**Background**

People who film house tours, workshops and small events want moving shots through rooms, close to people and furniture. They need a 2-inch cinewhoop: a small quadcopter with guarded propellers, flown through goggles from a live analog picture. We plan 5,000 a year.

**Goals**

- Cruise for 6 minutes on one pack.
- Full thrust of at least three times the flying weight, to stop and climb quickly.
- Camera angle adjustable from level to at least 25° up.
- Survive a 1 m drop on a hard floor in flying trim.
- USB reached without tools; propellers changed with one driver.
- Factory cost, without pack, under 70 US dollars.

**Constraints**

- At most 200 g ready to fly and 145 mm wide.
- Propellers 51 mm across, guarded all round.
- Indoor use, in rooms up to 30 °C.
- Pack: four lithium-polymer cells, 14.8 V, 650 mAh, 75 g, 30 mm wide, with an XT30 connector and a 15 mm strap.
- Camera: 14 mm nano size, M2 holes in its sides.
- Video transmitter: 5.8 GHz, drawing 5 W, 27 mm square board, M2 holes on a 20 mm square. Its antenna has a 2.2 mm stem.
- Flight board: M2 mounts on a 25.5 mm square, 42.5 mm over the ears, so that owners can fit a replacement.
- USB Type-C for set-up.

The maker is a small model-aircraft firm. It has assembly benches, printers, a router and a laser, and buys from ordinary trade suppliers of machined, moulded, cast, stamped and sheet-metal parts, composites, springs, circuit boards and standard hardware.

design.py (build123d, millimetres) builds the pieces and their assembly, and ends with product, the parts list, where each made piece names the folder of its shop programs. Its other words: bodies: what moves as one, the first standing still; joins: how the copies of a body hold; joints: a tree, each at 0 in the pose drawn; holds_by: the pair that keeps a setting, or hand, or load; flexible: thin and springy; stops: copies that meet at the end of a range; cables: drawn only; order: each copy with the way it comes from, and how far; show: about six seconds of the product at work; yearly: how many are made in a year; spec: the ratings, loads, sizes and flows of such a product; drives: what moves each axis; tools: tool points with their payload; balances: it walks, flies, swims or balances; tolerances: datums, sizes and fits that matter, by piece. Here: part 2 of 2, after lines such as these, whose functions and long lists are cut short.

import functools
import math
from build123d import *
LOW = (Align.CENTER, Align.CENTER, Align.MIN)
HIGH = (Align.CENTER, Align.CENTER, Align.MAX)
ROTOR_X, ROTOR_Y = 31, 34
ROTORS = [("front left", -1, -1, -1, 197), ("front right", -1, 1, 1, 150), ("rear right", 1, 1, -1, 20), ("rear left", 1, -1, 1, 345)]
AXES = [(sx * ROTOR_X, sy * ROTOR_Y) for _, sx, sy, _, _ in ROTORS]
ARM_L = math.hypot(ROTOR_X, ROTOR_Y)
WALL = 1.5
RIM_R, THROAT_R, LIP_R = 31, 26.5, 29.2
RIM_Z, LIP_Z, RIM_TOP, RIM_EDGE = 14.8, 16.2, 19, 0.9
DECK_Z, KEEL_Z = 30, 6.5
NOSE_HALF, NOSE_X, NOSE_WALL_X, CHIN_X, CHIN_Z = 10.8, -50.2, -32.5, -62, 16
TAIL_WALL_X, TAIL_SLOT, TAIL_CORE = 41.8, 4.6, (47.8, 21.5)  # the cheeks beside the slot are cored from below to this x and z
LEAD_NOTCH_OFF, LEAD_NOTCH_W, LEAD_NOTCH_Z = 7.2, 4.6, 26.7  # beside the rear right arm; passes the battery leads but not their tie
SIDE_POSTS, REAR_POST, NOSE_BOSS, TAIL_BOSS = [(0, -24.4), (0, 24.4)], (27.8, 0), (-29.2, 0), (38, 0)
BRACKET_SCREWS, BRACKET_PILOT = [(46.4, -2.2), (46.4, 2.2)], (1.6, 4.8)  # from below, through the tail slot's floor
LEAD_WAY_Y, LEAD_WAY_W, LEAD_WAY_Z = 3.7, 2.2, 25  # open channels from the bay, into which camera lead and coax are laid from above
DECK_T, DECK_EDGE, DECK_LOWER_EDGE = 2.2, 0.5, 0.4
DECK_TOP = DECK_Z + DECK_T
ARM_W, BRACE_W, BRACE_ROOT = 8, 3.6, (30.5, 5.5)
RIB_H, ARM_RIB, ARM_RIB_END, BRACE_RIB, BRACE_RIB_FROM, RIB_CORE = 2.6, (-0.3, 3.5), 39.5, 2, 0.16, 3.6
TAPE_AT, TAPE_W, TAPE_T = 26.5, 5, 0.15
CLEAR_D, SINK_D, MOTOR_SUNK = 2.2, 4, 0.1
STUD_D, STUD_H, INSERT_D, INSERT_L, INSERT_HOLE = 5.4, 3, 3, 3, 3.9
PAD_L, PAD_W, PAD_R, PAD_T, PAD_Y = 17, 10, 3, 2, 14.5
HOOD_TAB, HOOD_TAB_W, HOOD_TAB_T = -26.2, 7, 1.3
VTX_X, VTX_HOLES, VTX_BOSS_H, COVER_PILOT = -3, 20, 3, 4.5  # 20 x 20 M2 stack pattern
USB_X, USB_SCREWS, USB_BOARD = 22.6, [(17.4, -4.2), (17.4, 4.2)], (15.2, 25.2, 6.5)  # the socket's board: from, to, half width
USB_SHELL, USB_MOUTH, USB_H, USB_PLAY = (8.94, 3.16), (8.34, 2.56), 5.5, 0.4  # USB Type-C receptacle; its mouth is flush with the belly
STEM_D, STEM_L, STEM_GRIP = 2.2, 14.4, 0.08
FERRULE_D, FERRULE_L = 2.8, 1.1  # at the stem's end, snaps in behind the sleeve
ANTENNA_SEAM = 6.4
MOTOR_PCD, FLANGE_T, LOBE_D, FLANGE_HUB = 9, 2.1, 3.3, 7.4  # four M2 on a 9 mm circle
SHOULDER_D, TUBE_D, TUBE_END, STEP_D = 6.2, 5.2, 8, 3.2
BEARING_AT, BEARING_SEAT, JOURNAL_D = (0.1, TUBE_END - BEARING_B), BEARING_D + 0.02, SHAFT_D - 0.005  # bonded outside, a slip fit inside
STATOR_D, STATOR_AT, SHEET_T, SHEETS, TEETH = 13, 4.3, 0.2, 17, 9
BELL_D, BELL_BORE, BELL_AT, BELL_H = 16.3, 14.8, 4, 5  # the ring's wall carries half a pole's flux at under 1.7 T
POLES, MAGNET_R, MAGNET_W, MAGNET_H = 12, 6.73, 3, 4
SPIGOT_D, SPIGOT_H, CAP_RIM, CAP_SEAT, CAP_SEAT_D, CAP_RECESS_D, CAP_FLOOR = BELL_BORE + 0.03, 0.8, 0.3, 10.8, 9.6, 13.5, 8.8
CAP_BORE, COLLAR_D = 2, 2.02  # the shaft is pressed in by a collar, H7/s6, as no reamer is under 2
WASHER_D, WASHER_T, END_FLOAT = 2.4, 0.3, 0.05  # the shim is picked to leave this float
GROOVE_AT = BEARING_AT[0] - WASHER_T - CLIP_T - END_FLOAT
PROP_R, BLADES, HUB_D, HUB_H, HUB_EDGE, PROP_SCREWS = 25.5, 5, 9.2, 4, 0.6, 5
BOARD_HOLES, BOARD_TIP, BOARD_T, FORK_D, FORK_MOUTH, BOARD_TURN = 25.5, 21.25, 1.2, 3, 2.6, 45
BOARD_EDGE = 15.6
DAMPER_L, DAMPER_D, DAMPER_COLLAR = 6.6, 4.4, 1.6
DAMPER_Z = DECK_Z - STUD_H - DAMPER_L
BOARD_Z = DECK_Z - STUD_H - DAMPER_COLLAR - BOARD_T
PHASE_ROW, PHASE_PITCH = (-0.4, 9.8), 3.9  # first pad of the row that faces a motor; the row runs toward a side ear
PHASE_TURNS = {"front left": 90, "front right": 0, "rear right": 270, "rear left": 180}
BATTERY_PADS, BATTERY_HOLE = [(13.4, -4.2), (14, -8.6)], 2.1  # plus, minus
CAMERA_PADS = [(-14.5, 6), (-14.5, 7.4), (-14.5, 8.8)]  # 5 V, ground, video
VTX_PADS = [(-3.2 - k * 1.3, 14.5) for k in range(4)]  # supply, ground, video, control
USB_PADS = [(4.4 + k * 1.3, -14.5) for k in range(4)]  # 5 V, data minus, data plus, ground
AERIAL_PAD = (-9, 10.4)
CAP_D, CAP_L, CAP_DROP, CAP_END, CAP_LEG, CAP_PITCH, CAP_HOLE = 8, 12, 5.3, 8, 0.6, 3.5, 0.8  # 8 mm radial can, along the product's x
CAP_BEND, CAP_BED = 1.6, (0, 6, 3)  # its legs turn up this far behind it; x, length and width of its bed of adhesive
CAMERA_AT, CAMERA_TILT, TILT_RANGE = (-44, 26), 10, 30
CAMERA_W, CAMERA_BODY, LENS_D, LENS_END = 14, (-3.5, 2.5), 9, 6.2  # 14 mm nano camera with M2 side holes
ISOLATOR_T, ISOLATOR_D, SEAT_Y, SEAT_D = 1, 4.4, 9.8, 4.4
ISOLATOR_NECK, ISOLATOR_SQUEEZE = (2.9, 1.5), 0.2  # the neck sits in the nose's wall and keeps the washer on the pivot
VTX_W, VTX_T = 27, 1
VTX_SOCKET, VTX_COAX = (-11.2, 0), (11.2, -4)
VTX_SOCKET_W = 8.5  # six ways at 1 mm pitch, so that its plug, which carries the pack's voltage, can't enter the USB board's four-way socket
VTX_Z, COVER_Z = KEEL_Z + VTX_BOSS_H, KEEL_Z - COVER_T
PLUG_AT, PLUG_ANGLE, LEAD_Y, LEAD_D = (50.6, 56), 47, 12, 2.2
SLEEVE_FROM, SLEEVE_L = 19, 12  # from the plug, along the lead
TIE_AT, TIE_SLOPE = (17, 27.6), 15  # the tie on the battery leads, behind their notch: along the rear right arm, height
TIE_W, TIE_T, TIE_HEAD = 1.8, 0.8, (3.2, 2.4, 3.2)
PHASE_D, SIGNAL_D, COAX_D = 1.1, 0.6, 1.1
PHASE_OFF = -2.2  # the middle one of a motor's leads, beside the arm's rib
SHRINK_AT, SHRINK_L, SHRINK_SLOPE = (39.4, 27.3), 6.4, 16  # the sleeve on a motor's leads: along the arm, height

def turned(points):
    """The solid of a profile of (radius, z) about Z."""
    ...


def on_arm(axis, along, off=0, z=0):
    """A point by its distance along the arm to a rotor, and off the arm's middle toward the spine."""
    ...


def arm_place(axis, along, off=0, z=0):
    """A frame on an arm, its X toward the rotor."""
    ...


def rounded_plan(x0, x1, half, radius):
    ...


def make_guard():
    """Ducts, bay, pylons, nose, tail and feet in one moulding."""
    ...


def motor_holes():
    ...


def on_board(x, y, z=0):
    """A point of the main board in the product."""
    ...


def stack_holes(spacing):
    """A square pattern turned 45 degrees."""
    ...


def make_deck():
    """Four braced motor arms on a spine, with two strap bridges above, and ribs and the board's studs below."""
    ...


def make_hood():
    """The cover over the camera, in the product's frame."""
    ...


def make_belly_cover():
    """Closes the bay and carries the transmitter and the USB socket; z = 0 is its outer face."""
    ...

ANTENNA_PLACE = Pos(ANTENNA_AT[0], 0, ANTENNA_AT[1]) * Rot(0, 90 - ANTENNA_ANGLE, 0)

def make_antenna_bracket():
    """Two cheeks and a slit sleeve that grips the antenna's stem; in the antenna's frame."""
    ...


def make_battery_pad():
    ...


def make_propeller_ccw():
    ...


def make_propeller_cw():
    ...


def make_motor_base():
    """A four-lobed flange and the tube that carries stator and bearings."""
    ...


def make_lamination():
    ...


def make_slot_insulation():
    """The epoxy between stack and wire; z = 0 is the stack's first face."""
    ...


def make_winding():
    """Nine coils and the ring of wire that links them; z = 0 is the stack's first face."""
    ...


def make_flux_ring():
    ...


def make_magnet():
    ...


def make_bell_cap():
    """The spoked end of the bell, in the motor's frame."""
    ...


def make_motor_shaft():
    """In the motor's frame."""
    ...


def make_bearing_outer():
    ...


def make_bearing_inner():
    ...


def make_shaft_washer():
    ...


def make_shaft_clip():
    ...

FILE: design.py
def board_plan():
    """Concave sides between four forked ears."""
    ear, prong = BOARD_HOLES / math.sqrt(2), FORK_MOUTH / 2 + 0.8
    tip = Vector(BOARD_TIP, prong).rotate(Axis.Z, 45)
    with BuildSketch() as plan:
        with BuildLine():
            for turn in (0, 90, 180, 270):
                points = [p.rotate(Axis.Z, turn) for p in (tip, Vector(0, BOARD_EDGE), Vector(-tip.X, tip.Y), Vector(-tip.Y, tip.X))]
                ThreePointArc(*points[:3])
                Line(*points[2:])
        make_face()
        with PolarLocations(ear, 4, start_angle=45):
            Circle(FORK_D / 2, mode=Mode.SUBTRACT)
            Rectangle(5, FORK_MOUTH, align=(Align.MIN, Align.CENTER), mode=Mode.SUBTRACT)
    return plan.sketch


def in_board(x, y):
    """A place in the product's plan, in the main board's frame."""
    return tuple(Vector(x, y).rotate(Axis.Z, -BOARD_TURN))[:2]


def phase_pads(rotor):
    (u, v), turn = PHASE_ROW, PHASE_TURNS[rotor]
    return [tuple(Vector((u + k * PHASE_PITCH) * (-1 if turn % 180 else 1), v).rotate(Axis.Z, turn))[:2] for k in range(3)]


def capacitor_holes():
    return [in_board(CAP_END + CAP_BEND, s * CAP_PITCH / 2) for s in (1, -1)]


def make_main_board():
    with BuildPart() as board:
        extrude(board_plan(), amount=BOARD_T)
        with Locations(*BATTERY_PADS):
            Hole(BATTERY_HOLE / 2)
        with Locations(*capacitor_holes()):
            Hole(CAP_HOLE / 2)
    return board.part


def make_damper():
    """M2 x 6.6 grommet; its groove takes the board's fork."""
    r, groove = DAMPER_D / 2, DAMPER_L - DAMPER_COLLAR
    with BuildPart() as damper:
        add(turned([(1, 0), (r - 0.3, 0), (r, 0.3), (r, groove - BOARD_T), (FORK_D / 2, groove - BOARD_T), (FORK_D / 2, groove), (r, groove), (r, DAMPER_L - 0.3), (r - 0.3, DAMPER_L), (1, DAMPER_L)]))
    return damper.part


def make_capacitor():
    """The can lies under the board with its legs bent up; z = 0 is the board's underside."""
    x = CAP_END + CAP_BEND
    with BuildPart() as can:
        with Locations(Pos(CAP_END, 0, -CAP_DROP) * Rot(0, -90, 0)):
            Cylinder(CAP_D / 2, CAP_L, align=LOW)
        fillet(can.edges().filter_by(GeomType.CIRCLE), 0.5)
        for y in (-CAP_PITCH / 2, CAP_PITCH / 2):
            with BuildLine() as leg:
                FilletPolyline((CAP_END - 0.5, y, -CAP_DROP), (x, y, -CAP_DROP), (x, y, BOARD_T + 0.4), radius=0.9)
            with BuildSketch(Plane.YZ.offset(CAP_END - 0.5)):
                with Locations((y, -CAP_DROP)):
                    Circle(CAP_LEG / 2)
            sweep(path=leg.line)
    return can.part


def make_capacitor_bed():
    """Adhesive between the can's free end and a bare patch of the board."""
    x, length, width = CAP_BED
    with BuildPart() as bed:
        extrude(rounded_plan(x - length / 2, x + length / 2, width / 2, 1), amount=-CAP_DROP)
        with Locations(Pos(x, 0, -CAP_DROP) * Rot(0, 90, 0)):
            Cylinder(CAP_D / 2, CAP_L, mode=Mode.SUBTRACT)
    return bed.part


def make_camera():
    """Looks along -X; the origin is on its screws' axis."""
    back, front = CAMERA_BODY
    with BuildPart() as camera:
        with BuildSketch(Plane.YZ.offset(-front)):
            RectangleRounded(CAMERA_W, CAMERA_W, 2)
        extrude(amount=front - back)
        chamfer(camera.edges().group_by(Axis.X)[-1], 0.8)
        with Locations(Rot(0, -90, 0)):
            add(turned([(0, front), (4, front), (4, front + 1.2), (LENS_D / 2, front + 1.2), (LENS_D / 2, LENS_END), (3.4, LENS_END), (3, LENS_END - 0.6), (0, LENS_END - 0.6)]))
        with Locations((-back + 1.2, 0, 1)):
            Box(2.4, 5.6, 3.2)
        with Locations(*[Pos(0, s * CAMERA_W / 2) * Rot(-90 * s, 0, 0) for s in (1, -1)]):
            Cylinder(1, 3.2, align=HIGH, mode=Mode.SUBTRACT)
    return camera.part


def make_camera_lens():
    with BuildPart() as lens:
        with BuildSketch(Plane.XZ):
            with BuildLine():
                dome = RadiusArc((0, 0.7), (2.8, 0), 6)
                Polyline(dome @ 1, (0, 0), dome @ 0)
            make_face()
        revolve(axis=Axis.Z)
    return lens.part


def make_camera_isolator():
    """A stepped washer; z = 0 is the shoulder that lies on the wall, and its bevel leads the camera in."""
    (neck, length), face = ISOLATOR_NECK, -ISOLATOR_T - ISOLATOR_SQUEEZE
    return turned([(1, face), (ISOLATOR_D / 2 - 0.3, face), (ISOLATOR_D / 2, face + 0.3), (ISOLATOR_D / 2, 0), (neck / 2, 0), (neck / 2, length), (1, length)])


def make_transmitter():
    """A board with its screening can toward the cover's vents, and a six-pin socket and a U.FL socket toward the bay."""
    with BuildPart() as vtx:
        with BuildSketch():
            RectangleRounded(VTX_W, VTX_W, 3.5)
            with GridLocations(VTX_HOLES, VTX_HOLES, 2, 2):
                Circle(CLEAR_D / 2, mode=Mode.SUBTRACT)
        extrude(amount=VTX_T)
        Box(15, 17, 2.2, align=HIGH)
        with Locations((*VTX_SOCKET, VTX_T)):
            Box(4, VTX_SOCKET_W, 2.9, align=LOW)
        with Locations((*VTX_COAX, VTX_T)):
            Cylinder(1.1, 2.2, align=LOW)
    return vtx.part


def make_usb_socket():
    """An upright Type-C receptacle under a small board, with a four-pin socket on top; z = 0 is the mouth."""
    with BuildPart() as socket:
        with BuildSketch(Plane.XY.offset(USB_H)):
            add(rounded_plan(*USB_BOARD, 1))
            with Locations(*USB_SCREWS):
                Circle(CLEAR_D / 2, mode=Mode.SUBTRACT)
        extrude(amount=1)
        with BuildSketch():
            with Locations((USB_X, 0)):
                SlotOverall(*USB_SHELL, rotation=90)
        extrude(amount=USB_H)
        with BuildSketch():
            with Locations((USB_X, 0)):
                SlotOverall(*USB_MOUTH, rotation=90)
                Rectangle(0.7, 6.7, mode=Mode.SUBTRACT)
        extrude(amount=USB_H - 0.6, mode=Mode.SUBTRACT)
        with Locations((USB_X, 0, USB_H + 1)):
            Box(4, 6.5, 2.9, align=LOW)
    return socket.part


def make_antenna():
    """z = 0 is the collar's underside."""
    with BuildPart() as antenna:
        with BuildSketch(Plane.XZ) as side:
            ferrule = [(0, -STEM_L - FERRULE_L), (0.9, -STEM_L - FERRULE_L), (FERRULE_D / 2, -STEM_L - 0.3), (FERRULE_D / 2, -STEM_L - 0.03), (STEM_D / 2, -STEM_L - 0.03)]
            Polygon(*ferrule, (STEM_D / 2, 0), (3, 0), (3, 1.2), (4.4, 1.6), (4.6, 2.9), (6.9, 5.2), (6.9, 15.6), (5, 17.6), (0, 17.6), align=None)
            for corner in ((6.9, 5.2), (6.9, 15.6), (5, 17.6)):
                fillet(side.vertices().sort_by_distance((*corner, 0))[0], 2)
            with Locations((6.9, ANTENNA_SEAM)):
                Rectangle(0.3, 0.3, rotation=45, mode=Mode.SUBTRACT)
        revolve(axis=Axis.Z)
    return antenna.part


def make_battery_plug():
    """XT30 male; z = 0 is the back of its body, the poles lie along Y, 5 apart."""
    with BuildPart() as plug:
        with BuildSketch() as section:
            Rectangle(5.2, 10.2)
            chamfer(section.vertices().group_by(Axis.Y)[0], 1.5)
            fillet(section.vertices().group_by(Axis.Y)[-1], 0.6)
        extrude(amount=9.8)
        with BuildSketch():
            RectangleRounded(5.9, 10.6, 1)
        extrude(amount=1)
        with BuildSketch(Plane.XY.offset(9.8)):
            offset(section.sketch, -0.6, kind=Kind.INTERSECTION)
        extrude(amount=-6, mode=Mode.SUBTRACT)
        with Locations((0, -2.5, -2), (0, 2.5, -2)):
            Cylinder(1, 11, align=LOW)
    return plug.part


def make_lead_sleeve():
    """Shrunk over both battery leads, which lie along Z, side by side in Y."""
    with BuildPart() as sleeve:
        with BuildSketch():
            SlotCenterToCenter(LEAD_D, LEAD_D + 0.6, rotation=90)
            SlotCenterToCenter(LEAD_D, LEAD_D, rotation=90, mode=Mode.SUBTRACT)
        extrude(amount=SLEEVE_L)
    return sleeve.part


def make_lead_tie():
    """Drawn tight round both battery leads, which lie along X, side by side in Y."""
    with BuildPart() as tie:
        with BuildSketch(Plane.YZ):
            SlotCenterToCenter(LEAD_D, LEAD_D + 2 * TIE_T)
            SlotCenterToCenter(LEAD_D, LEAD_D, mode=Mode.SUBTRACT)
        extrude(amount=TIE_W / 2, both=True)
        with Locations(((TIE_HEAD[0] - TIE_W) / 2, -LEAD_D - TIE_HEAD[1] / 2, 0)):
            Box(*TIE_HEAD)
    return tie.part


def make_motor_lead_sleeve():
    """Shrunk over a motor's three leads, which lie along X, side by side in Y."""
    with BuildPart() as sleeve:
        with BuildSketch(Plane.YZ):
            SlotCenterToCenter(2 * PHASE_D, PHASE_D + 0.4)
            SlotCenterToCenter(2 * PHASE_D, PHASE_D, mode=Mode.SUBTRACT)
        extrude(amount=-SHRINK_L)
    return sleeve.part


def make_arm_tape():
    """Wound round an arm, its rib and the motor's leads; the arm lies along X with its underside on z = 0 and its rib toward -Y."""
    half, wires = ARM_W / 2, -PHASE_OFF + PHASE_D * 1.3
    with BuildPart() as tape:
        with BuildSketch(Plane.YZ):
            inside = Polygon((-half, DECK_LOWER_EDGE), (-ARM_RIB[1], -RIB_H), (-ARM_RIB[0], -RIB_H), (wires, -PHASE_D), (half, -PHASE_D / 2),
                             (half, DECK_T - DECK_EDGE), (half - DECK_EDGE, DECK_T), (DECK_EDGE - half, DECK_T), (-half, DECK_T - DECK_EDGE), align=None)
            offset(amount=TAPE_T)
            add(inside, mode=Mode.SUBTRACT)
        extrude(amount=TAPE_W / 2, both=True)
    return tape.part


def countersunk_screw(length):
    """M2 with a hexagon socket; z = 0 is the mouth of its countersink, 0.1 above the head."""
    with BuildPart() as screw:
        add(turned([(0, -length - 0.1), (0.8, -length - 0.1), (1, 0.1 - length), (1, -1), (SINK_D / 2 - 0.1, -0.1), (0, -0.1)]))
        with BuildSketch():
            RegularPolygon(0.65, 6, major_radius=False)
        extrude(amount=-0.9, mode=Mode.SUBTRACT)
    return screw.part


def pan_screw(length):
    """M2 pan head with a cross recess; z = 0 bears on the work."""
    with BuildPart() as screw:
        add(turned([(0, -length), (0.76, -length), (1, 0.24 - length), (1, 0), (2, 0), (2, 1.6), (0, 1.6)]))
        fillet(screw.edges().group_by(Axis.Z)[-1], 0.85)
        with Locations((0, 0, 1.6)):
            Box(2, 0.5, 1.8, mode=Mode.SUBTRACT)
            Box(0.5, 2, 1.8, mode=Mode.SUBTRACT)
    return screw.part


def cap_screw(length):
    """M2 socket cap; z = 0 bears on the work."""
    with BuildPart() as screw:
        add(turned([(0, -length), (0.76, -length), (1, 0.24 - length), (1, 0), (1.9, 0), (1.9, 1.8), (1.7, 2), (0, 2)]))
        with BuildSketch(Plane.XY.offset(2)):
            RegularPolygon(0.75, 6, major_radius=False)
        extrude(amount=-1.1, mode=Mode.SUBTRACT)
    return screw.part


def make_insert():
    with BuildPart() as insert:
        Cylinder(INSERT_D / 2, INSERT_L, align=HIGH)
        Hole(1)
    return insert.part


# Places
FLIP = Rot(180, 0, 0)
STATORS = [Pos(x, y, DECK_Z) * FLIP for x, y in AXES]
BELLS = [Pos(x, y, DECK_Z) * Rot(0, 0, rotor[4]) * FLIP for (x, y), rotor in zip(AXES, ROTORS)]
PROPS = [Pos(x, y, DECK_Z - CAP_SEAT - HUB_H) * Rot(0, 0, rotor[4]) for (x, y), rotor in zip(AXES, ROTORS)]
BOARD = Pos(0, 0, BOARD_Z) * Rot(0, 0, BOARD_TURN)
CAMERA = Pos(CAMERA_AT[0], 0, CAMERA_AT[1]) * Rot(0, CAMERA_TILT, 0)
PLUG = Pos(PLUG_AT[0], LEAD_Y, PLUG_AT[1]) * Rot(0, 90 - PLUG_ANGLE, 0) * Rot(0, 0, -12)
SLEEVE = PLUG * Pos(0, 0, -SLEEVE_FROM) * Rot(0, 0, -12)
VTX = Pos(VTX_X, 0, VTX_Z) * Rot(0, 0, BOARD_TURN)
TIE = arm_place(AXES[2], TIE_AT[0], LEAD_NOTCH_OFF, TIE_AT[1]) * Rot(0, -TIE_SLOPE, 0)
SHRINKS = [arm_place(axis, SHRINK_AT[0], PHASE_OFF, SHRINK_AT[1]) * Rot(0, SHRINK_SLOPE, 0) for axis in AXES]
TAPES = [arm_place(axis, TAPE_AT, 0, DECK_Z) * Rot(0, 0, 0 if axis[0] * axis[1] > 0 else 180) for axis in AXES]
UP, DOWN = [0, 0, 1], [0, 0, -1]


def spot(place, *point):
    return (place * Pos(*point)).position


def heading(place, *way):
    return spot(place, *way) - place.position


def cable(d, finish, *stations):
    """Each station is a point and a direction, on the frame unless a body is named third."""
    return {"d": d, "finish": finish, "through": [[body[0] if body else "frame", [round(v, 2) for v in at], [round(v, 3) for v in Vector(*way).normalized()]] for at, way, *body in stations]}


def ribbon(finishes, pads, way, *stations):
    """Fine wires from pads under the main board, side by side through stations of a middle, a direction, the step from wire to wire, and perhaps a body."""
    middle = (len(pads) - 1) / 2
    return [cable(SIGNAL_D, finish, (on_board(*pad), way), *[(Vector(at) + Vector(step) * (k - middle), along, *body) for at, along, step, *body in stations])
            for k, (pad, finish) in enumerate(zip(pads, finishes))]


def phase_wires():
    """From each winding, taped beside the arm's rib and through the duct wall's notch, then down past the board's edge and in a loop up to its pads."""
    wires, rise = [], Vector(UP)
    for rotor, axis, sleeve in zip(PHASE_TURNS, AXES, SHRINKS):
        inward, slope, under = -Vector(axis).normalized(), heading(sleeve, -1, 0, 0), DECK_Z - PHASE_D / 2
        for k, pad in enumerate(phase_pads(rotor)):
            off = PHASE_OFF + (1 - k) * PHASE_D
            start, aside = on_arm(axis, ARM_L - math.sqrt(4.4**2 - off**2), off, SHRINK_AT[1] - 0.3), on_arm(axis, 0, off - PHASE_OFF)
            down, end = on_arm(axis, 16.5, off, BOARD_Z), on_board(*pad)
            bottom = (down + end) / 2 - rise * (end - down).length / 2
            wires.append(cable(PHASE_D, "black rubber", (start, inward), (sleeve.position + aside, slope), (spot(sleeve, -SHRINK_L, 0, 0) + aside, slope),
                               (on_arm(axis, TAPE_AT + TAPE_W / 2 + 1.5, off, under), inward), (on_arm(axis, 20, off, under), inward), (on_arm(axis, 16.5, off, under - 3.5), DOWN),
                               (down, DOWN), (bottom, end - down), (end, UP)))
    return wires


def battery_leads():
    """From their holes, through the tie that bears on the duct wall when the plug is pulled, and up through the window behind the rear right arm."""
    plus, minus = (on_board(*pad, BOARD_T + LEAD_D / 2) for pad in BATTERY_PADS)
    up, out = heading(PLUG, 0, 0, 1), heading(TIE, 1, 0, 0)
    tied = lambda s: [(spot(TIE, x, s * LEAD_D / 2, 0), out) for x in (0, 2.4)]
    end = lambda s: [(spot(SLEEVE, 0, s * LEAD_D / 2, 0), up), (spot(SLEEVE, 0, s * LEAD_D / 2, SLEEVE_L), up), (spot(PLUG, 0, s * 2.5, 0), up)]
    return [cable(LEAD_D, "black rubber", (minus, (0.2, 1, 0.33)), *tied(-1), ((23.7, 11.8, 32.6), (0.55, 0.15, 0.85)), ((30, 11.6, 37.6), (1, -0.1, 0.5)), *end(-1)),
            cable(LEAD_D, "red plastic", (plus, (1, 0.17, 0.27)), *tied(1), ((22.8, 14, 32.2), (0.65, 0.2, 0.72)), ((30.5, 14.4, 35.6), (1, 0, 0.3)), *end(1))]


def signal_wires():
    """The leads to the camera, the transmitter and the USB socket, each with a plug at that end; the last two have loops that let the belly cover down by 25."""
    colours = ("red plastic", "black rubber", "yellow plastic", "green plastic")
    camera = ribbon(colours, CAMERA_PADS, DOWN, ((-19.8, -5.2, 19), (-1, 0, 0), (0, 0.45, 0.55)), ((-26, -4.2, 23.8), (-0.8, 0.1, 1), (0.55, 0, 0.45)),
                    ((NOSE_WALL_X + 1, -LEAD_WAY_Y, LEAD_WAY_Z + 1.8), (-1, 0, 0), (0, 0, 0.7)),
                    (spot(CAMERA, 2.4 - CAMERA_BODY[0], 0, 1), heading(CAMERA, -1, 0, 0), (0, 1.25, 0), "camera"))
    transmitter = ribbon(colours, VTX_PADS, DOWN, ((-14, 6.4, 19), DOWN, (-0.5, -0.5, 0)), ((-10.5, 2.9, 14), (1, -1, -0.1), (-0.5, -0.5, 0)), ((-1.5, -7.5, 13.6), (0.7, -1, 0.15), (-0.57, -0.4, 0)),
                         ((-3.5, -14, 16.6), (-1, -0.25, 0.45), (-0.2, 0.68, 0)), ((-8.6, -10.4, 17.2), (-0.6, 0.75, -0.35), (0.55, 0.45, 0)),
                         (spot(VTX, *VTX_SOCKET, VTX_T + 2.9), DOWN, (0.71, 0.71, 0)))
    usb = ribbon(("red plastic", "white plastic", "green plastic", "black rubber"), USB_PADS, DOWN, ((11.5, -6.8, 19), (-1, -0.15, -0.2), (0, 0.7, 0)), ((6.5, -7.4, 18.2), (-1, 0, -0.15), (0, 0.7, 0)),
                 ((4.2, -7.4, 15.6), DOWN, (0, 0.7, 0)), ((7, -7, 13.2), (1, 0.1, 0), (0, 0.7, 0)), ((15, -3.6, 15.4), (1, 0.5, 0.55), (-0.3, 0.65, 0)),
                 ((19.6, -1, 17.6), (1, 0.35, 0), (-0.25, 0.75, 0)), ((USB_X, 0, COVER_Z + USB_H + 3.9), DOWN, (0, 1, 0)))
    return [*camera, *transmitter, *usb]


def antenna_coax():
    """From the transmitter in a loop that lets the belly cover down by 25, then along the tail's channel."""
    return cable(COAX_D, "black rubber", (spot(VTX, *VTX_COAX, VTX_T + 1.7) + (-1.1, 0, 0), (-1, 0, 0)), ((-2, 5.4, 12.9), (-1, 0, 0.12)), ((-5.8, 9.2, 13.7), (0, 1, 0.12)), ((-2, 13, 14.4), (1, 0, 0.1)),
                 ((7, 10.6, 15.6), (1, -0.5, 0.15)), ((19, 4.9, 18.8), (1, -0.2, 0.35)), ((31, 4, 23.6), (1, 0, 0.4)),
                 ((TAIL_WALL_X - 1, LEAD_WAY_Y, LEAD_WAY_Z + 1.4), (1, -0.1, 0.1)), ((46.2, 1.7, 26.1), (1, -0.4, -0.4)), ((49.3, 0.6, 23.2), (1, -0.25, -1.15)),
                 (spot(ANTENNA_PLACE, 0, 0, -STEM_L - FERRULE_L), heading(ANTENNA_PLACE, 0, 0, 1)))


def receiver_aerial():
    """A fine coax that drops through the bay and lies in the right pylon, clear of the boards."""
    return cable(0.8, "grey plastic", (on_board(*AERIAL_PAD), DOWN), ((-10.4, 4.6, 18.6), (0.65, 0.75, -0.15)), ((-4.2, 17, 17.2), (0.2, 1, -0.1)), ((-3, 27.5, 16.6), (0.12, 1, 0)), ((-2, 44, 16.4), (0, 1, 0)))


def copies(name, count, first=1):
    return [f"{name}-{first + k}" for k in range(count)]


def of_motor(m, name, each=1):
    return copies(name, each, m * each + 1)


def put(names, way=None, travel=None, **more):
    return {"put": [names] if isinstance(names, str) else names, **({"from": way, "travel": travel} if way else {}), **more}


def motor_steps(m):
    """Stator and bell are built apart; the bell is balanced to 10 mg mm with a dab of putty; then washer and clip make them one."""
    one = lambda name: of_motor(m, name)
    rings = list(zip(of_motor(m, "Bearing outer ring", 2), of_motor(m, "Bearing inner ring", 2)))
    sheets = of_motor(m, "Lamination", SHEETS)
    return {"group": f"motor {m + 1}", "steps": [
        put(one("Motor base")), put(list(rings[0]), UP, 4), put(list(rings[1]), DOWN, 4),
        {"group": f"stator {m + 1}", "steps": [put(sheets[0]), *[put(sheet, DOWN, 3) for sheet in sheets[1:]], put(one("Slot insulation"), in_place="poured"), put(one("Winding"), in_place="wound")]},
        put(f"@stator {m + 1}", DOWN, 7),
        {"group": f"bell {m + 1}", "steps": [put(one("Bell cap")), put(one("Motor shaft"), UP, 8), put(one("Flux ring"), UP, 12), put(of_motor(m, "Magnet", POLES), UP, 12)]},
        put(f"@bell {m + 1}", DOWN, 12), put(one("Shaft washer"), UP, 3), put(one("Shaft clip"), list(heading(BELLS[m], -1, 0, 0)), 9)]}


def motor_joins(m):
    base, flux_ring, cap = (of_motor(m, name)[0] for name in ("Motor base", "Flux ring", "Bell cap"))
    return [*[[sheet, base, "glue"] for sheet in of_motor(m, "Lamination", SHEETS)],  # bonded into a stack on a keyed mandrel, and to the tube after winding
            [f"Slot insulation-{m + 1}", of_motor(m, "Lamination", SHEETS)[0], "glue"], [f"Winding-{m + 1}", f"Slot insulation-{m + 1}", "tie"],  # wound tight round the teeth
            *[[outer, base, "glue"] for outer in of_motor(m, "Bearing outer ring", 2)],
            *[[inner, f"Motor shaft-{m + 1}", "press"] for inner in of_motor(m, "Bearing inner ring", 2)],  # a slip fit; its balls, the flange and the clip locate the ring
            *[[magnet, seat, "glue"] for magnet in of_motor(m, "Magnet", POLES) for seat in (flux_ring, cap)],  # bonded in the cap's comb too, they lock the ring to it
            [cap, flux_ring, "press"], [f"Motor shaft-{m + 1}", cap, "press"], [f"Shaft clip-{m + 1}", f"Motor shaft-{m + 1}", "snap"]]


def rotor_body(m):
    return [*(of_motor(m, name)[0] for name in ("Bell cap", "Flux ring", "Motor shaft", "Shaft washer", "Shaft clip")), *of_motor(m, "Magnet", POLES),
            *of_motor(m, "Bearing inner ring", 2), *of_motor(m, "Propeller screw", 2), propeller_copy(m)]


def propeller_copy(m):
    return f"Propeller {'CCW' if ROTORS[m][3] > 0 else 'CW'}-{m // 2 + 1}"


def thread(male, start, end, pitch=0.4):
    return {"male": male, "d": 2, "pitch": pitch, "from": list(start), "to": list(end)}


def screw(name, start, end, pitch=0.4):
    return {"bought": name, "material": "steel", "finish": "blackened steel", "threads": [thread(True, (0, 0, -start), (0, 0, -end), pitch)]}


def spin(turns):
    return {name: sense * 360 * turns for name, _, _, sense, _ in ROTORS}


if __name__ == "__main__":
    base, lamination, winding, flux_ring, magnet = make_motor_base(), make_lamination(), make_winding(), make_flux_ring(), make_magnet()
    cap, shaft, outer, inner, washer, clip = make_bell_cap(), make_motor_shaft(), make_bearing_outer(), make_bearing_inner(), make_shaft_washer(), make_shaft_clip()
    pad, damper, insert, isolator = make_battery_pad(), make_damper(), make_insert(), make_camera_isolator()
    insulation, shrink, tape = make_slot_insulation(), make_motor_lead_sleeve(), make_arm_tape()
    motor_screw, body_screw, prop_screw = countersunk_screw(4), countersunk_screw(8), cap_screw(6)
    board_screw, camera_screw, vtx_screw, bracket_screw = pan_screw(10), cap_screw(5), pan_screw(5), pan_screw(6)
    assembly = Compound(children=[
        Location() * make_guard(),  # Guard-1
        Pos(0, 0, DECK_Z) * make_deck(),  # Deck-1
        Location() * make_hood(),  # Hood-1
        Pos(0, 0, COVER_Z) * make_belly_cover(),  # Belly cover-1
        ANTENNA_PLACE * make_antenna_bracket(),  # Antenna bracket-1
        *[Pos(0, s * PAD_Y, DECK_TOP) * pad for s in (-1, 1)],  # Battery pad
        *[place * base for place in STATORS],  # Motor base
        *[place * Pos(0, 0, STATOR_AT + k * SHEET_T) * lamination for place in STATORS for k in range(SHEETS)],  # Lamination
        *[place * Pos(0, 0, STATOR_AT) * insulation for place in STATORS],  # Slot insulation
        *[place * Pos(0, 0, STATOR_AT) * winding for place in STATORS],  # Winding
        *[place * Pos(0, 0, z) * outer for place in STATORS for z in BEARING_AT],  # Bearing outer ring

        *[place * Pos(0, 0, z) * inner for place in BELLS for z in BEARING_AT],  # Bearing inner ring
        *[place * cap for place in BELLS],  # Bell cap
        *[place * Pos(0, 0, BELL_AT) * flux_ring for place in BELLS],  # Flux ring
        *[place * Pos(0, 0, BELL_AT + BELL_H - SPIGOT_H - MAGNET_H) * Rot(0, 0, k * 360 / POLES) * magnet for place in BELLS for k in range(POLES)],  # Magnet
        *[place * shaft for place in BELLS],  # Motor shaft
        *[place * Pos(0, 0, BEARING_AT[0] - WASHER_T) * washer for place in BELLS],  # Shaft washer
        *[place * Pos(0, 0, GROOVE_AT + END_FLOAT / 2) * clip for place in BELLS],  # Shaft clip
        *[Pos(x, y, DECK_TOP - MOTOR_SUNK) * motor_screw for x, y in motor_holes()],  # Motor screw
        *[place * shrink for place in SHRINKS],  # Motor lead sleeve
        *[place * tape for place in TAPES],  # Arm tape
        *[place * make_propeller_cw() for place in PROPS[0::2]],  # Propeller CW
        *[place * make_propeller_ccw() for place in PROPS[1::2]],  # Propeller CCW
        *[place * Pos(s * PROP_SCREWS / 2, 0) * FLIP * prop_screw for place in PROPS for s in (-1, 1)],  # Propeller screw
        BOARD * make_main_board(),  # Main board-1
        Pos(0, 0, BOARD_Z) * make_capacitor(),  # Capacitor-1
        Pos(0, 0, BOARD_Z) * make_capacitor_bed(),  # Capacitor bed-1
        *[Pos(x, y, DAMPER_Z) * damper for x, y in stack_holes(BOARD_HOLES)],  # Damper
        *[Pos(x, y, DECK_Z - STUD_H) * FLIP * insert for x, y in stack_holes(BOARD_HOLES)],  # Insert
        *[Pos(x, y, DAMPER_Z) * FLIP * board_screw for x, y in stack_holes(BOARD_HOLES)],  # Board screw
        CAMERA * make_camera(),  # Camera-1
        CAMERA * Rot(0, -90, 0) * Pos(0, 0, LENS_END - 0.6) * make_camera_lens(),  # Camera lens-1
        *[CAMERA * Rot(90 * s, 0, 0) * Pos(0, 0, CAMERA_W / 2 + ISOLATOR_T) * isolator for s in (1, -1)],  # Camera isolator
        *[CAMERA * Rot(90 * s, 0, 0) * Pos(0, 0, SEAT_Y) * camera_screw for s in (1, -1)],  # Camera screw
        VTX * make_transmitter(),  # Transmitter-1
        *[Pos(VTX_X + x, y, VTX_Z + VTX_T) * vtx_screw for x, y in stack_holes(VTX_HOLES)],  # Transmitter screw
        Pos(0, 0, COVER_Z) * make_usb_socket(),  # USB socket-1
        *[Pos(x, y, COVER_Z + USB_H + 1) * vtx_screw for x, y in USB_SCREWS],  # Socket screw
        *[Pos(x, y, RIM_TOP - WALL) * FLIP * bracket_screw for x, y in BRACKET_SCREWS],  # Bracket screw
        ANTENNA_PLACE * make_antenna(),  # Antenna-1
        PLUG * make_battery_plug(),  # Battery plug-1
        SLEEVE * make_lead_sleeve(),  # Lead sleeve-1
        TIE * make_lead_tie(),  # Lead tie-1
        *[Pos(x, y, DECK_TOP) * body_screw for x, y in (*SIDE_POSTS, TAIL_BOSS)],  # Body screw
        Pos(*NOSE_BOSS, DECK_TOP + HOOD_TAB_T) * body_screw,  # Body screw-4
        *[Pos(x, y, COVER_Z) * FLIP * body_screw for x, y in (*SIDE_POSTS, REAR_POST)],  # Body screw
    ])

BEARING = "shielded ball bearing 681XZZ, 1.5 x 4 x 2"
NANO_CAMERA = "analog FPV camera, 14 mm nano, 5 V 0.6 W"
SMOKE, BLACK = "#574f45 plastic", "#2b2b2e plastic"

product = {
    "name": "HGLRC -inch cinewhoop FPV drone",
    "yearly": 5000,
    "pieces": {
        "Guard": {"folder": "guard", "material": "PC", "finish": SMOKE},
        "Hood": {"folder": "hood", "material": "PC", "finish": "#6f685f plastic"},
        "Deck": {"folder": "deck", "material": "PA6-GF30", "finish": "#3b3b3f plastic"},
        "Belly cover": {"folder": "belly_cover", "material": "PA6-GF30", "finish": BLACK},
        "Antenna bracket": {"folder": "antenna_bracket", "material": "TPU", "finish": "black rubber"},
        "Battery pad": {"folder": "battery_pad", "material": "foam", "finish": "black rubber"},
        "Propeller CW": {"folder": "propeller_cw", "material": "PC", "finish": "#77746f plastic"},
        "Propeller CCW": {"folder": "propeller_ccw", "material": "PC", "finish": "#77746f plastic"},
        "Motor base": {"folder": "motor_base", "material": "aluminium 7075-T6", "finish": "dark grey anodised",
                       "threads": [thread(False, (x, y, 0), (x, y, FLANGE_T)) for x, y in stack_holes(MOTOR_PCD / math.sqrt(2))]},
        "Lamination": {"folder": "lamination", "material": "electrical steel M270-35A", "finish": "steel"},
        "Bell cap": {"folder": "bell_cap", "material": "aluminium 7075-T6", "finish": "red anodised",
                     "threads": [thread(False, (s * PROP_SCREWS / 2, 0, CAP_FLOOR), (s * PROP_SCREWS / 2, 0, CAP_SEAT)) for s in (-1, 1)]},
        "Flux ring": {"folder": "flux_ring", "material": "mild steel S235", "finish": "nickel"},
        "Motor shaft": {"folder": "motor_shaft", "material": "stainless steel 420", "finish": "stainless steel"},
        "Main board": {"folder": "main_board", "material": "FR4", "finish": "black plastic"},
        "Damper": {"folder": "damper", "material": "silicone", "finish": "#7a1c1c plastic"},
        # The maker winds the coils on the stack from bought wire
        "Winding": {"bought": "enamelled copper wire 0.23, nine coils of 14 turns in delta, 5500 rpm per volt", "material": "copper", "finish": "copper", "grams": 0.65},
        "Slot insulation": {"bought": "epoxy resin insulating powder, class F, fused on 0.1 thick", "material": "resin", "finish": "green plastic", "grams": 0.04},
        "Magnet": {"bought": "neodymium arc magnet N52SH, 4 x 3 x 0.65", "material": "neodymium", "finish": "nickel", "grams": 0.059},
        "Bearing outer ring": {"bought": BEARING, "material": "steel", "finish": "steel", "grams": 0.09},
        "Bearing inner ring": {"bought": BEARING, "material": "steel", "finish": "steel", "grams": 0.04},
        "Shaft washer": {"bought": "brass shim washer 1.5 x 2.4 x 0.3", "material": "brass", "finish": "brass"},
        "Shaft clip": {"bought": "E-clip DIN 6799 1.2", "material": "spring steel", "finish": "blackened steel", "flexible": True},
        "Motor screw": screw("countersunk socket screw M2x4 with thread lock patch", 1, 4.1),
        "Body screw": screw("countersunk thread-forming screw for plastics 2x8", 1, 8.1, -0.8),
        "Transmitter screw": screw("pan head thread-forming screw for plastics 2x5", 0, 5, -0.8),
        "Socket screw": screw("pan head thread-forming screw for plastics 2x5", 0, 5, -0.8),
        "Bracket screw": screw("pan head thread-forming screw for plastics 2x6", 0, 6, -0.8),
        "Propeller screw": screw("socket cap screw M2x6 with nylon thread lock patch", 0, 6),
        "Board screw": screw("pan head screw M2x10 with nylon thread lock patch", 0, 10),
        "Camera screw": screw("socket cap screw M2x5 with nylon thread lock patch", 0, 5),
        "Insert": {"bought": "INSERT M2x3"},
        "Camera isolator": {"bought": "stepped silicone washer M2, 4.4 x 1.2 with a neck 2.9 x 1.5", "material": "silicone", "finish": "black rubber"},
        "Camera": {"bought": NANO_CAMERA, "material": "plastic", "finish": "black plastic", "grams": 2.8,
                   "threads": [thread(False, (0, s * CAMERA_W / 2, 0), (0, s * (CAMERA_W / 2 - 3.2), 0)) for s in (1, -1)]},
        "Camera lens": {"bought": NANO_CAMERA, "material": "glass", "finish": "clear", "grams": 0.1},
        "Transmitter": {"bought": "5.8 GHz video transmitter module 800 mW, 7 to 26 V 5 W, 20 x 20 holes, six-pin socket", "material": "circuit board", "finish": "tin", "grams": 6},
        "Antenna": {"bought": "5.8 GHz circular-polarised antenna with U.FL lead", "material": "plastic", "finish": "#23232b plastic", "grams": 3},
        "Capacitor": {"bought": "low-ESR electrolytic capacitor 220 uF 35 V 105 C, 8 x 12", "material": "aluminium", "finish": "black plastic", "grams": 1},
        "Capacitor bed": {"bought": "toughened epoxy resin for staking", "material": "resin", "finish": "black plastic", "grams": 0.03},
        "USB socket": {"bought": "USB Type-C socket on a 10 x 13 adapter board, with its 5.1 k resistors and a four-pin socket", "material": "circuit board", "finish": "tin", "grams": 0.9},
        "Battery plug": {"bought": "XT30 male battery plug, 30 A, 40 A peak", "material": "plastic", "finish": "#3a3a3c plastic", "grams": 1.1},
        "Lead sleeve": {"bought": "heat-shrink sleeve 4.8 x 12", "material": "rubber", "finish": "black rubber", "grams": 0.05},
        "Lead tie": {"bought": "cable tie 1.8 x 70, nylon, 36 N", "material": "pa66", "finish": "black plastic", "grams": 0.05, "flexible": True},
        "Motor lead sleeve": {"bought": "heat-shrink sleeve 3.2 x 6.4", "material": "rubber", "finish": "black rubber", "grams": 0.02},
        "Arm tape": {"bought": "cloth harness tape, 5 wide", "material": "fabric", "finish": "#2b2b2e plastic", "grams": 0.02},
    },
    "bodies": {"frame": ["Guard-1"], **{f"{rotor[0]} rotor": rotor_body(m) for m, rotor in enumerate(ROTORS)},
               "camera": ["Camera-1", "Camera lens-1", "Camera screw-1", "Camera screw-2"]},
    "joins": [*[join for m in range(4) for join in motor_joins(m)], *[[pad, "Deck-1", "glue"] for pad in copies("Battery pad", 2)],
              *[[insert, "Deck-1", "press"] for insert in copies("Insert", 4)],  # knurled, and set in with heat
              *[[tape, "Deck-1", "glue"] for tape in copies("Arm tape", 4)], ["Capacitor bed-1", "Main board-1", "glue"], ["Capacitor bed-1", "Capacitor-1", "glue"],
              ["Capacitor-1", "Main board-1", "solder"], ["Antenna-1", "Antenna bracket-1", "snap"]],
    # The bell's two press fits; the ring's bore is gauged before plating
    "tolerances": {"Bell cap": {"features": [{"at": [0, 0, CAP_SEAT - 1], "d": CAP_BORE, "size": "H7"}, {"at": [SPIGOT_D / 2, 0, BELL_AT + BELL_H - SPIGOT_H / 2], "size": "h7"}]},
                   "Motor shaft": {"features": [{"at": [COLLAR_D / 2, 0, CAP_SEAT - 1], "size": "h6"}]},
                   "Flux ring": {"features": [{"at": [BELL_BORE / 2, 0, BELL_H / 2], "size": "H7"}]}},
    "joints": [*[{"name": rotor[0], "type": "hinge", "on": "frame", "moves": f"{rotor[0]} rotor", "at": [x, y, DECK_Z - TUBE_END / 2], "axis": UP} for rotor, (x, y) in zip(ROTORS, AXES)],
               {"name": "camera tilt", "type": "hinge", "on": "frame", "moves": "camera", "at": [CAMERA_AT[0], 0, CAMERA_AT[1]], "axis": [0, 1, 0],
                "range": [-CAMERA_TILT, TILT_RANGE - CAMERA_TILT], "holds_by": ["Camera isolator-1", "Camera-1"]}],
    "stops": [{"joint": "camera tilt", "at": -CAMERA_TILT, "between": ["Camera-1", "Guard-1"]}, {"joint": "camera tilt", "at": TILT_RANGE - CAMERA_TILT, "between": ["Camera-1", "Guard-1"]}],
    # 1.74 mN m per ampere: 5 A rated, 8 A peak. The propeller asks 13 mN m for 1.9 N at 50,000 rpm, where the processor caps the speed, and 2.9 mN m in hover
    "drives": [{"joint": rotor[0], "by": [f"Winding-{m + 1}", f"Flux ring-{m + 1}"], "rated": 0.0087, "peak": 0.0139, "speed": 300000} for m, rotor in enumerate(ROTORS)],
    "tools": [{"on": "Deck-1", "at": [0, 0, DECK_TOP + PAD_T], "payload_kg": 0.075}],
    "balances": True,  # it flies
    # Rails
    #   VBAT  four-cell pack on the XT30 plug, 14.8 V (16.8 full); two 18 AWG leads to J1, 220 uF across them. Four motors at 50,000 rpm draw 22 A;
    #         the processor reads the shunt R13 in the return and takes the throttle back above 24 A, which is 8 A in each winding
    #   12 V  regulator on the main board, 0.1 A: the four gate drivers
    #   5 V   step-down converter on the main board, 2 A: camera, buzzer and light pads, and the 3.3 V regulator
    #   3.3 V regulator on the main board, 0.5 A: processor, gyro, log memory, overlay chip, receiver, shunt amplifier and the four motor controllers
    # Loads
    #   each motor: 8 A at most, from its own bridge of six 35 A transistors (0.6 W at 8 A), three 24 AWG wires to M1 to M4; position and speed from back-EMF,
    #         braking by the bridge; its controller shuts it off when it stalls
    #   camera: 5 V, ground and video on three 30 AWG wires from J2
    #   transmitter: VBAT, ground, video and control on four 30 AWG wires from J3, in a six-pin plug whose two outer ways stay empty; coax to the antenna
    #   USB socket: 5 V, data and ground on four 30 AWG wires from J4, in a four-pin plug; the boot button is pressed through the deck
    #   receiver: on the main board, with a coax aerial; its arming channel and loss of signal stop all four drivers, and the plug is the isolator
    # Signal leads are soldered to the loose board, the motors' leads to its open underside once it is on the deck; the pack has no fuse, as on all such aircraft
    "cables": [*phase_wires(), *battery_leads(), *signal_wires(), antenna_coax(), receiver_aerial()],
    "order": [
        put("Guard-1"), *[put(f"Camera isolator-{k}", path=[[0, s * 3, 0], [0, 0, 12]]) for k, s in ((1, 1), (2, -1))],
        put(["Camera-1", "Camera lens-1"], UP, 15), put("Camera screw-1", [0, -1, 0], 9), put("Camera screw-2", [0, 1, 0], 9),
        put("Antenna bracket-1", UP, 14), put(copies("Bracket screw", 2), DOWN, 20),
        put("Antenna-1", list(heading(ANTENNA_PLACE, 0, 0, 1)), STEM_L + 3),  # its coax is first laid into the sleeve's slit and the tail's channel
        {"group": "deck", "steps": [
            put("Deck-1"), put(copies("Insert", 4), DOWN, 5),
            *[step for m in range(4) for step in (motor_steps(m), put(f"@motor {m + 1}", DOWN, 6))], put(copies("Motor screw", 16), UP, 6),
            put(copies("Motor lead sleeve", 4), in_place="threaded"), put(copies("Arm tape", 4), in_place="wound"),
            put("Battery plug-1", list(heading(PLUG, 0, 0, 1)), 10), put("Lead sleeve-1", in_place="threaded"),  # the leads' bare ends go down through the deck to the loose board
            {"group": "board", "steps": [put("Main board-1"), put("Capacitor-1", DOWN, 4), put("Capacitor bed-1", in_place="poured"),
                                         *[put(f"Damper-{k + 1}", [x, y, 0], 7) for k, (x, y) in enumerate(stack_holes(math.sqrt(2)))]]},
            put("@board", DOWN, 16), put("Lead tie-1", in_place="tied"), put(copies("Board screw", 4), DOWN, 12)]},
        put("@deck", UP, 20), put(copies("Body screw", 3), UP, 10), put("Hood-1", path=[[-5.8, 0, 0], [0, 0, 14]]), put("Body screw-4", UP, 10),  # the camera is plugged in before the hood goes on
        {"group": "belly", "steps": [put("Belly cover-1"), put("Transmitter-1", UP, 5), put(copies("Transmitter screw", 4), UP, 6), put("USB socket-1", UP, 7), put(copies("Socket screw", 2), UP, 6)]},
        put("@belly", DOWN, 25), put(copies("Body screw", 3, 5), DOWN, 12),  # coax and both leads are plugged in while the cover is down
        put([propeller_copy(m) for m in range(4)], DOWN, 20), put(copies("Propeller screw", 8), DOWN, 14), put(copies("Battery pad", 2), UP, 8)],
    "show": [{"move": {"camera tilt": TILT_RANGE - CAMERA_TILT}, "seconds": 1}, {"move": spin(1), "seconds": 1}, {"move": spin(9), "seconds": 3, "steady": True},
             {"move": {**spin(11), "camera tilt": -CAMERA_TILT}, "seconds": 1.5}],
    "spec": {"grams": 95, "size": [None, 2 * (ROTOR_Y + RIM_R), None], "volts": 14.8, "watts": 90, "run_hours": 0.1},
}
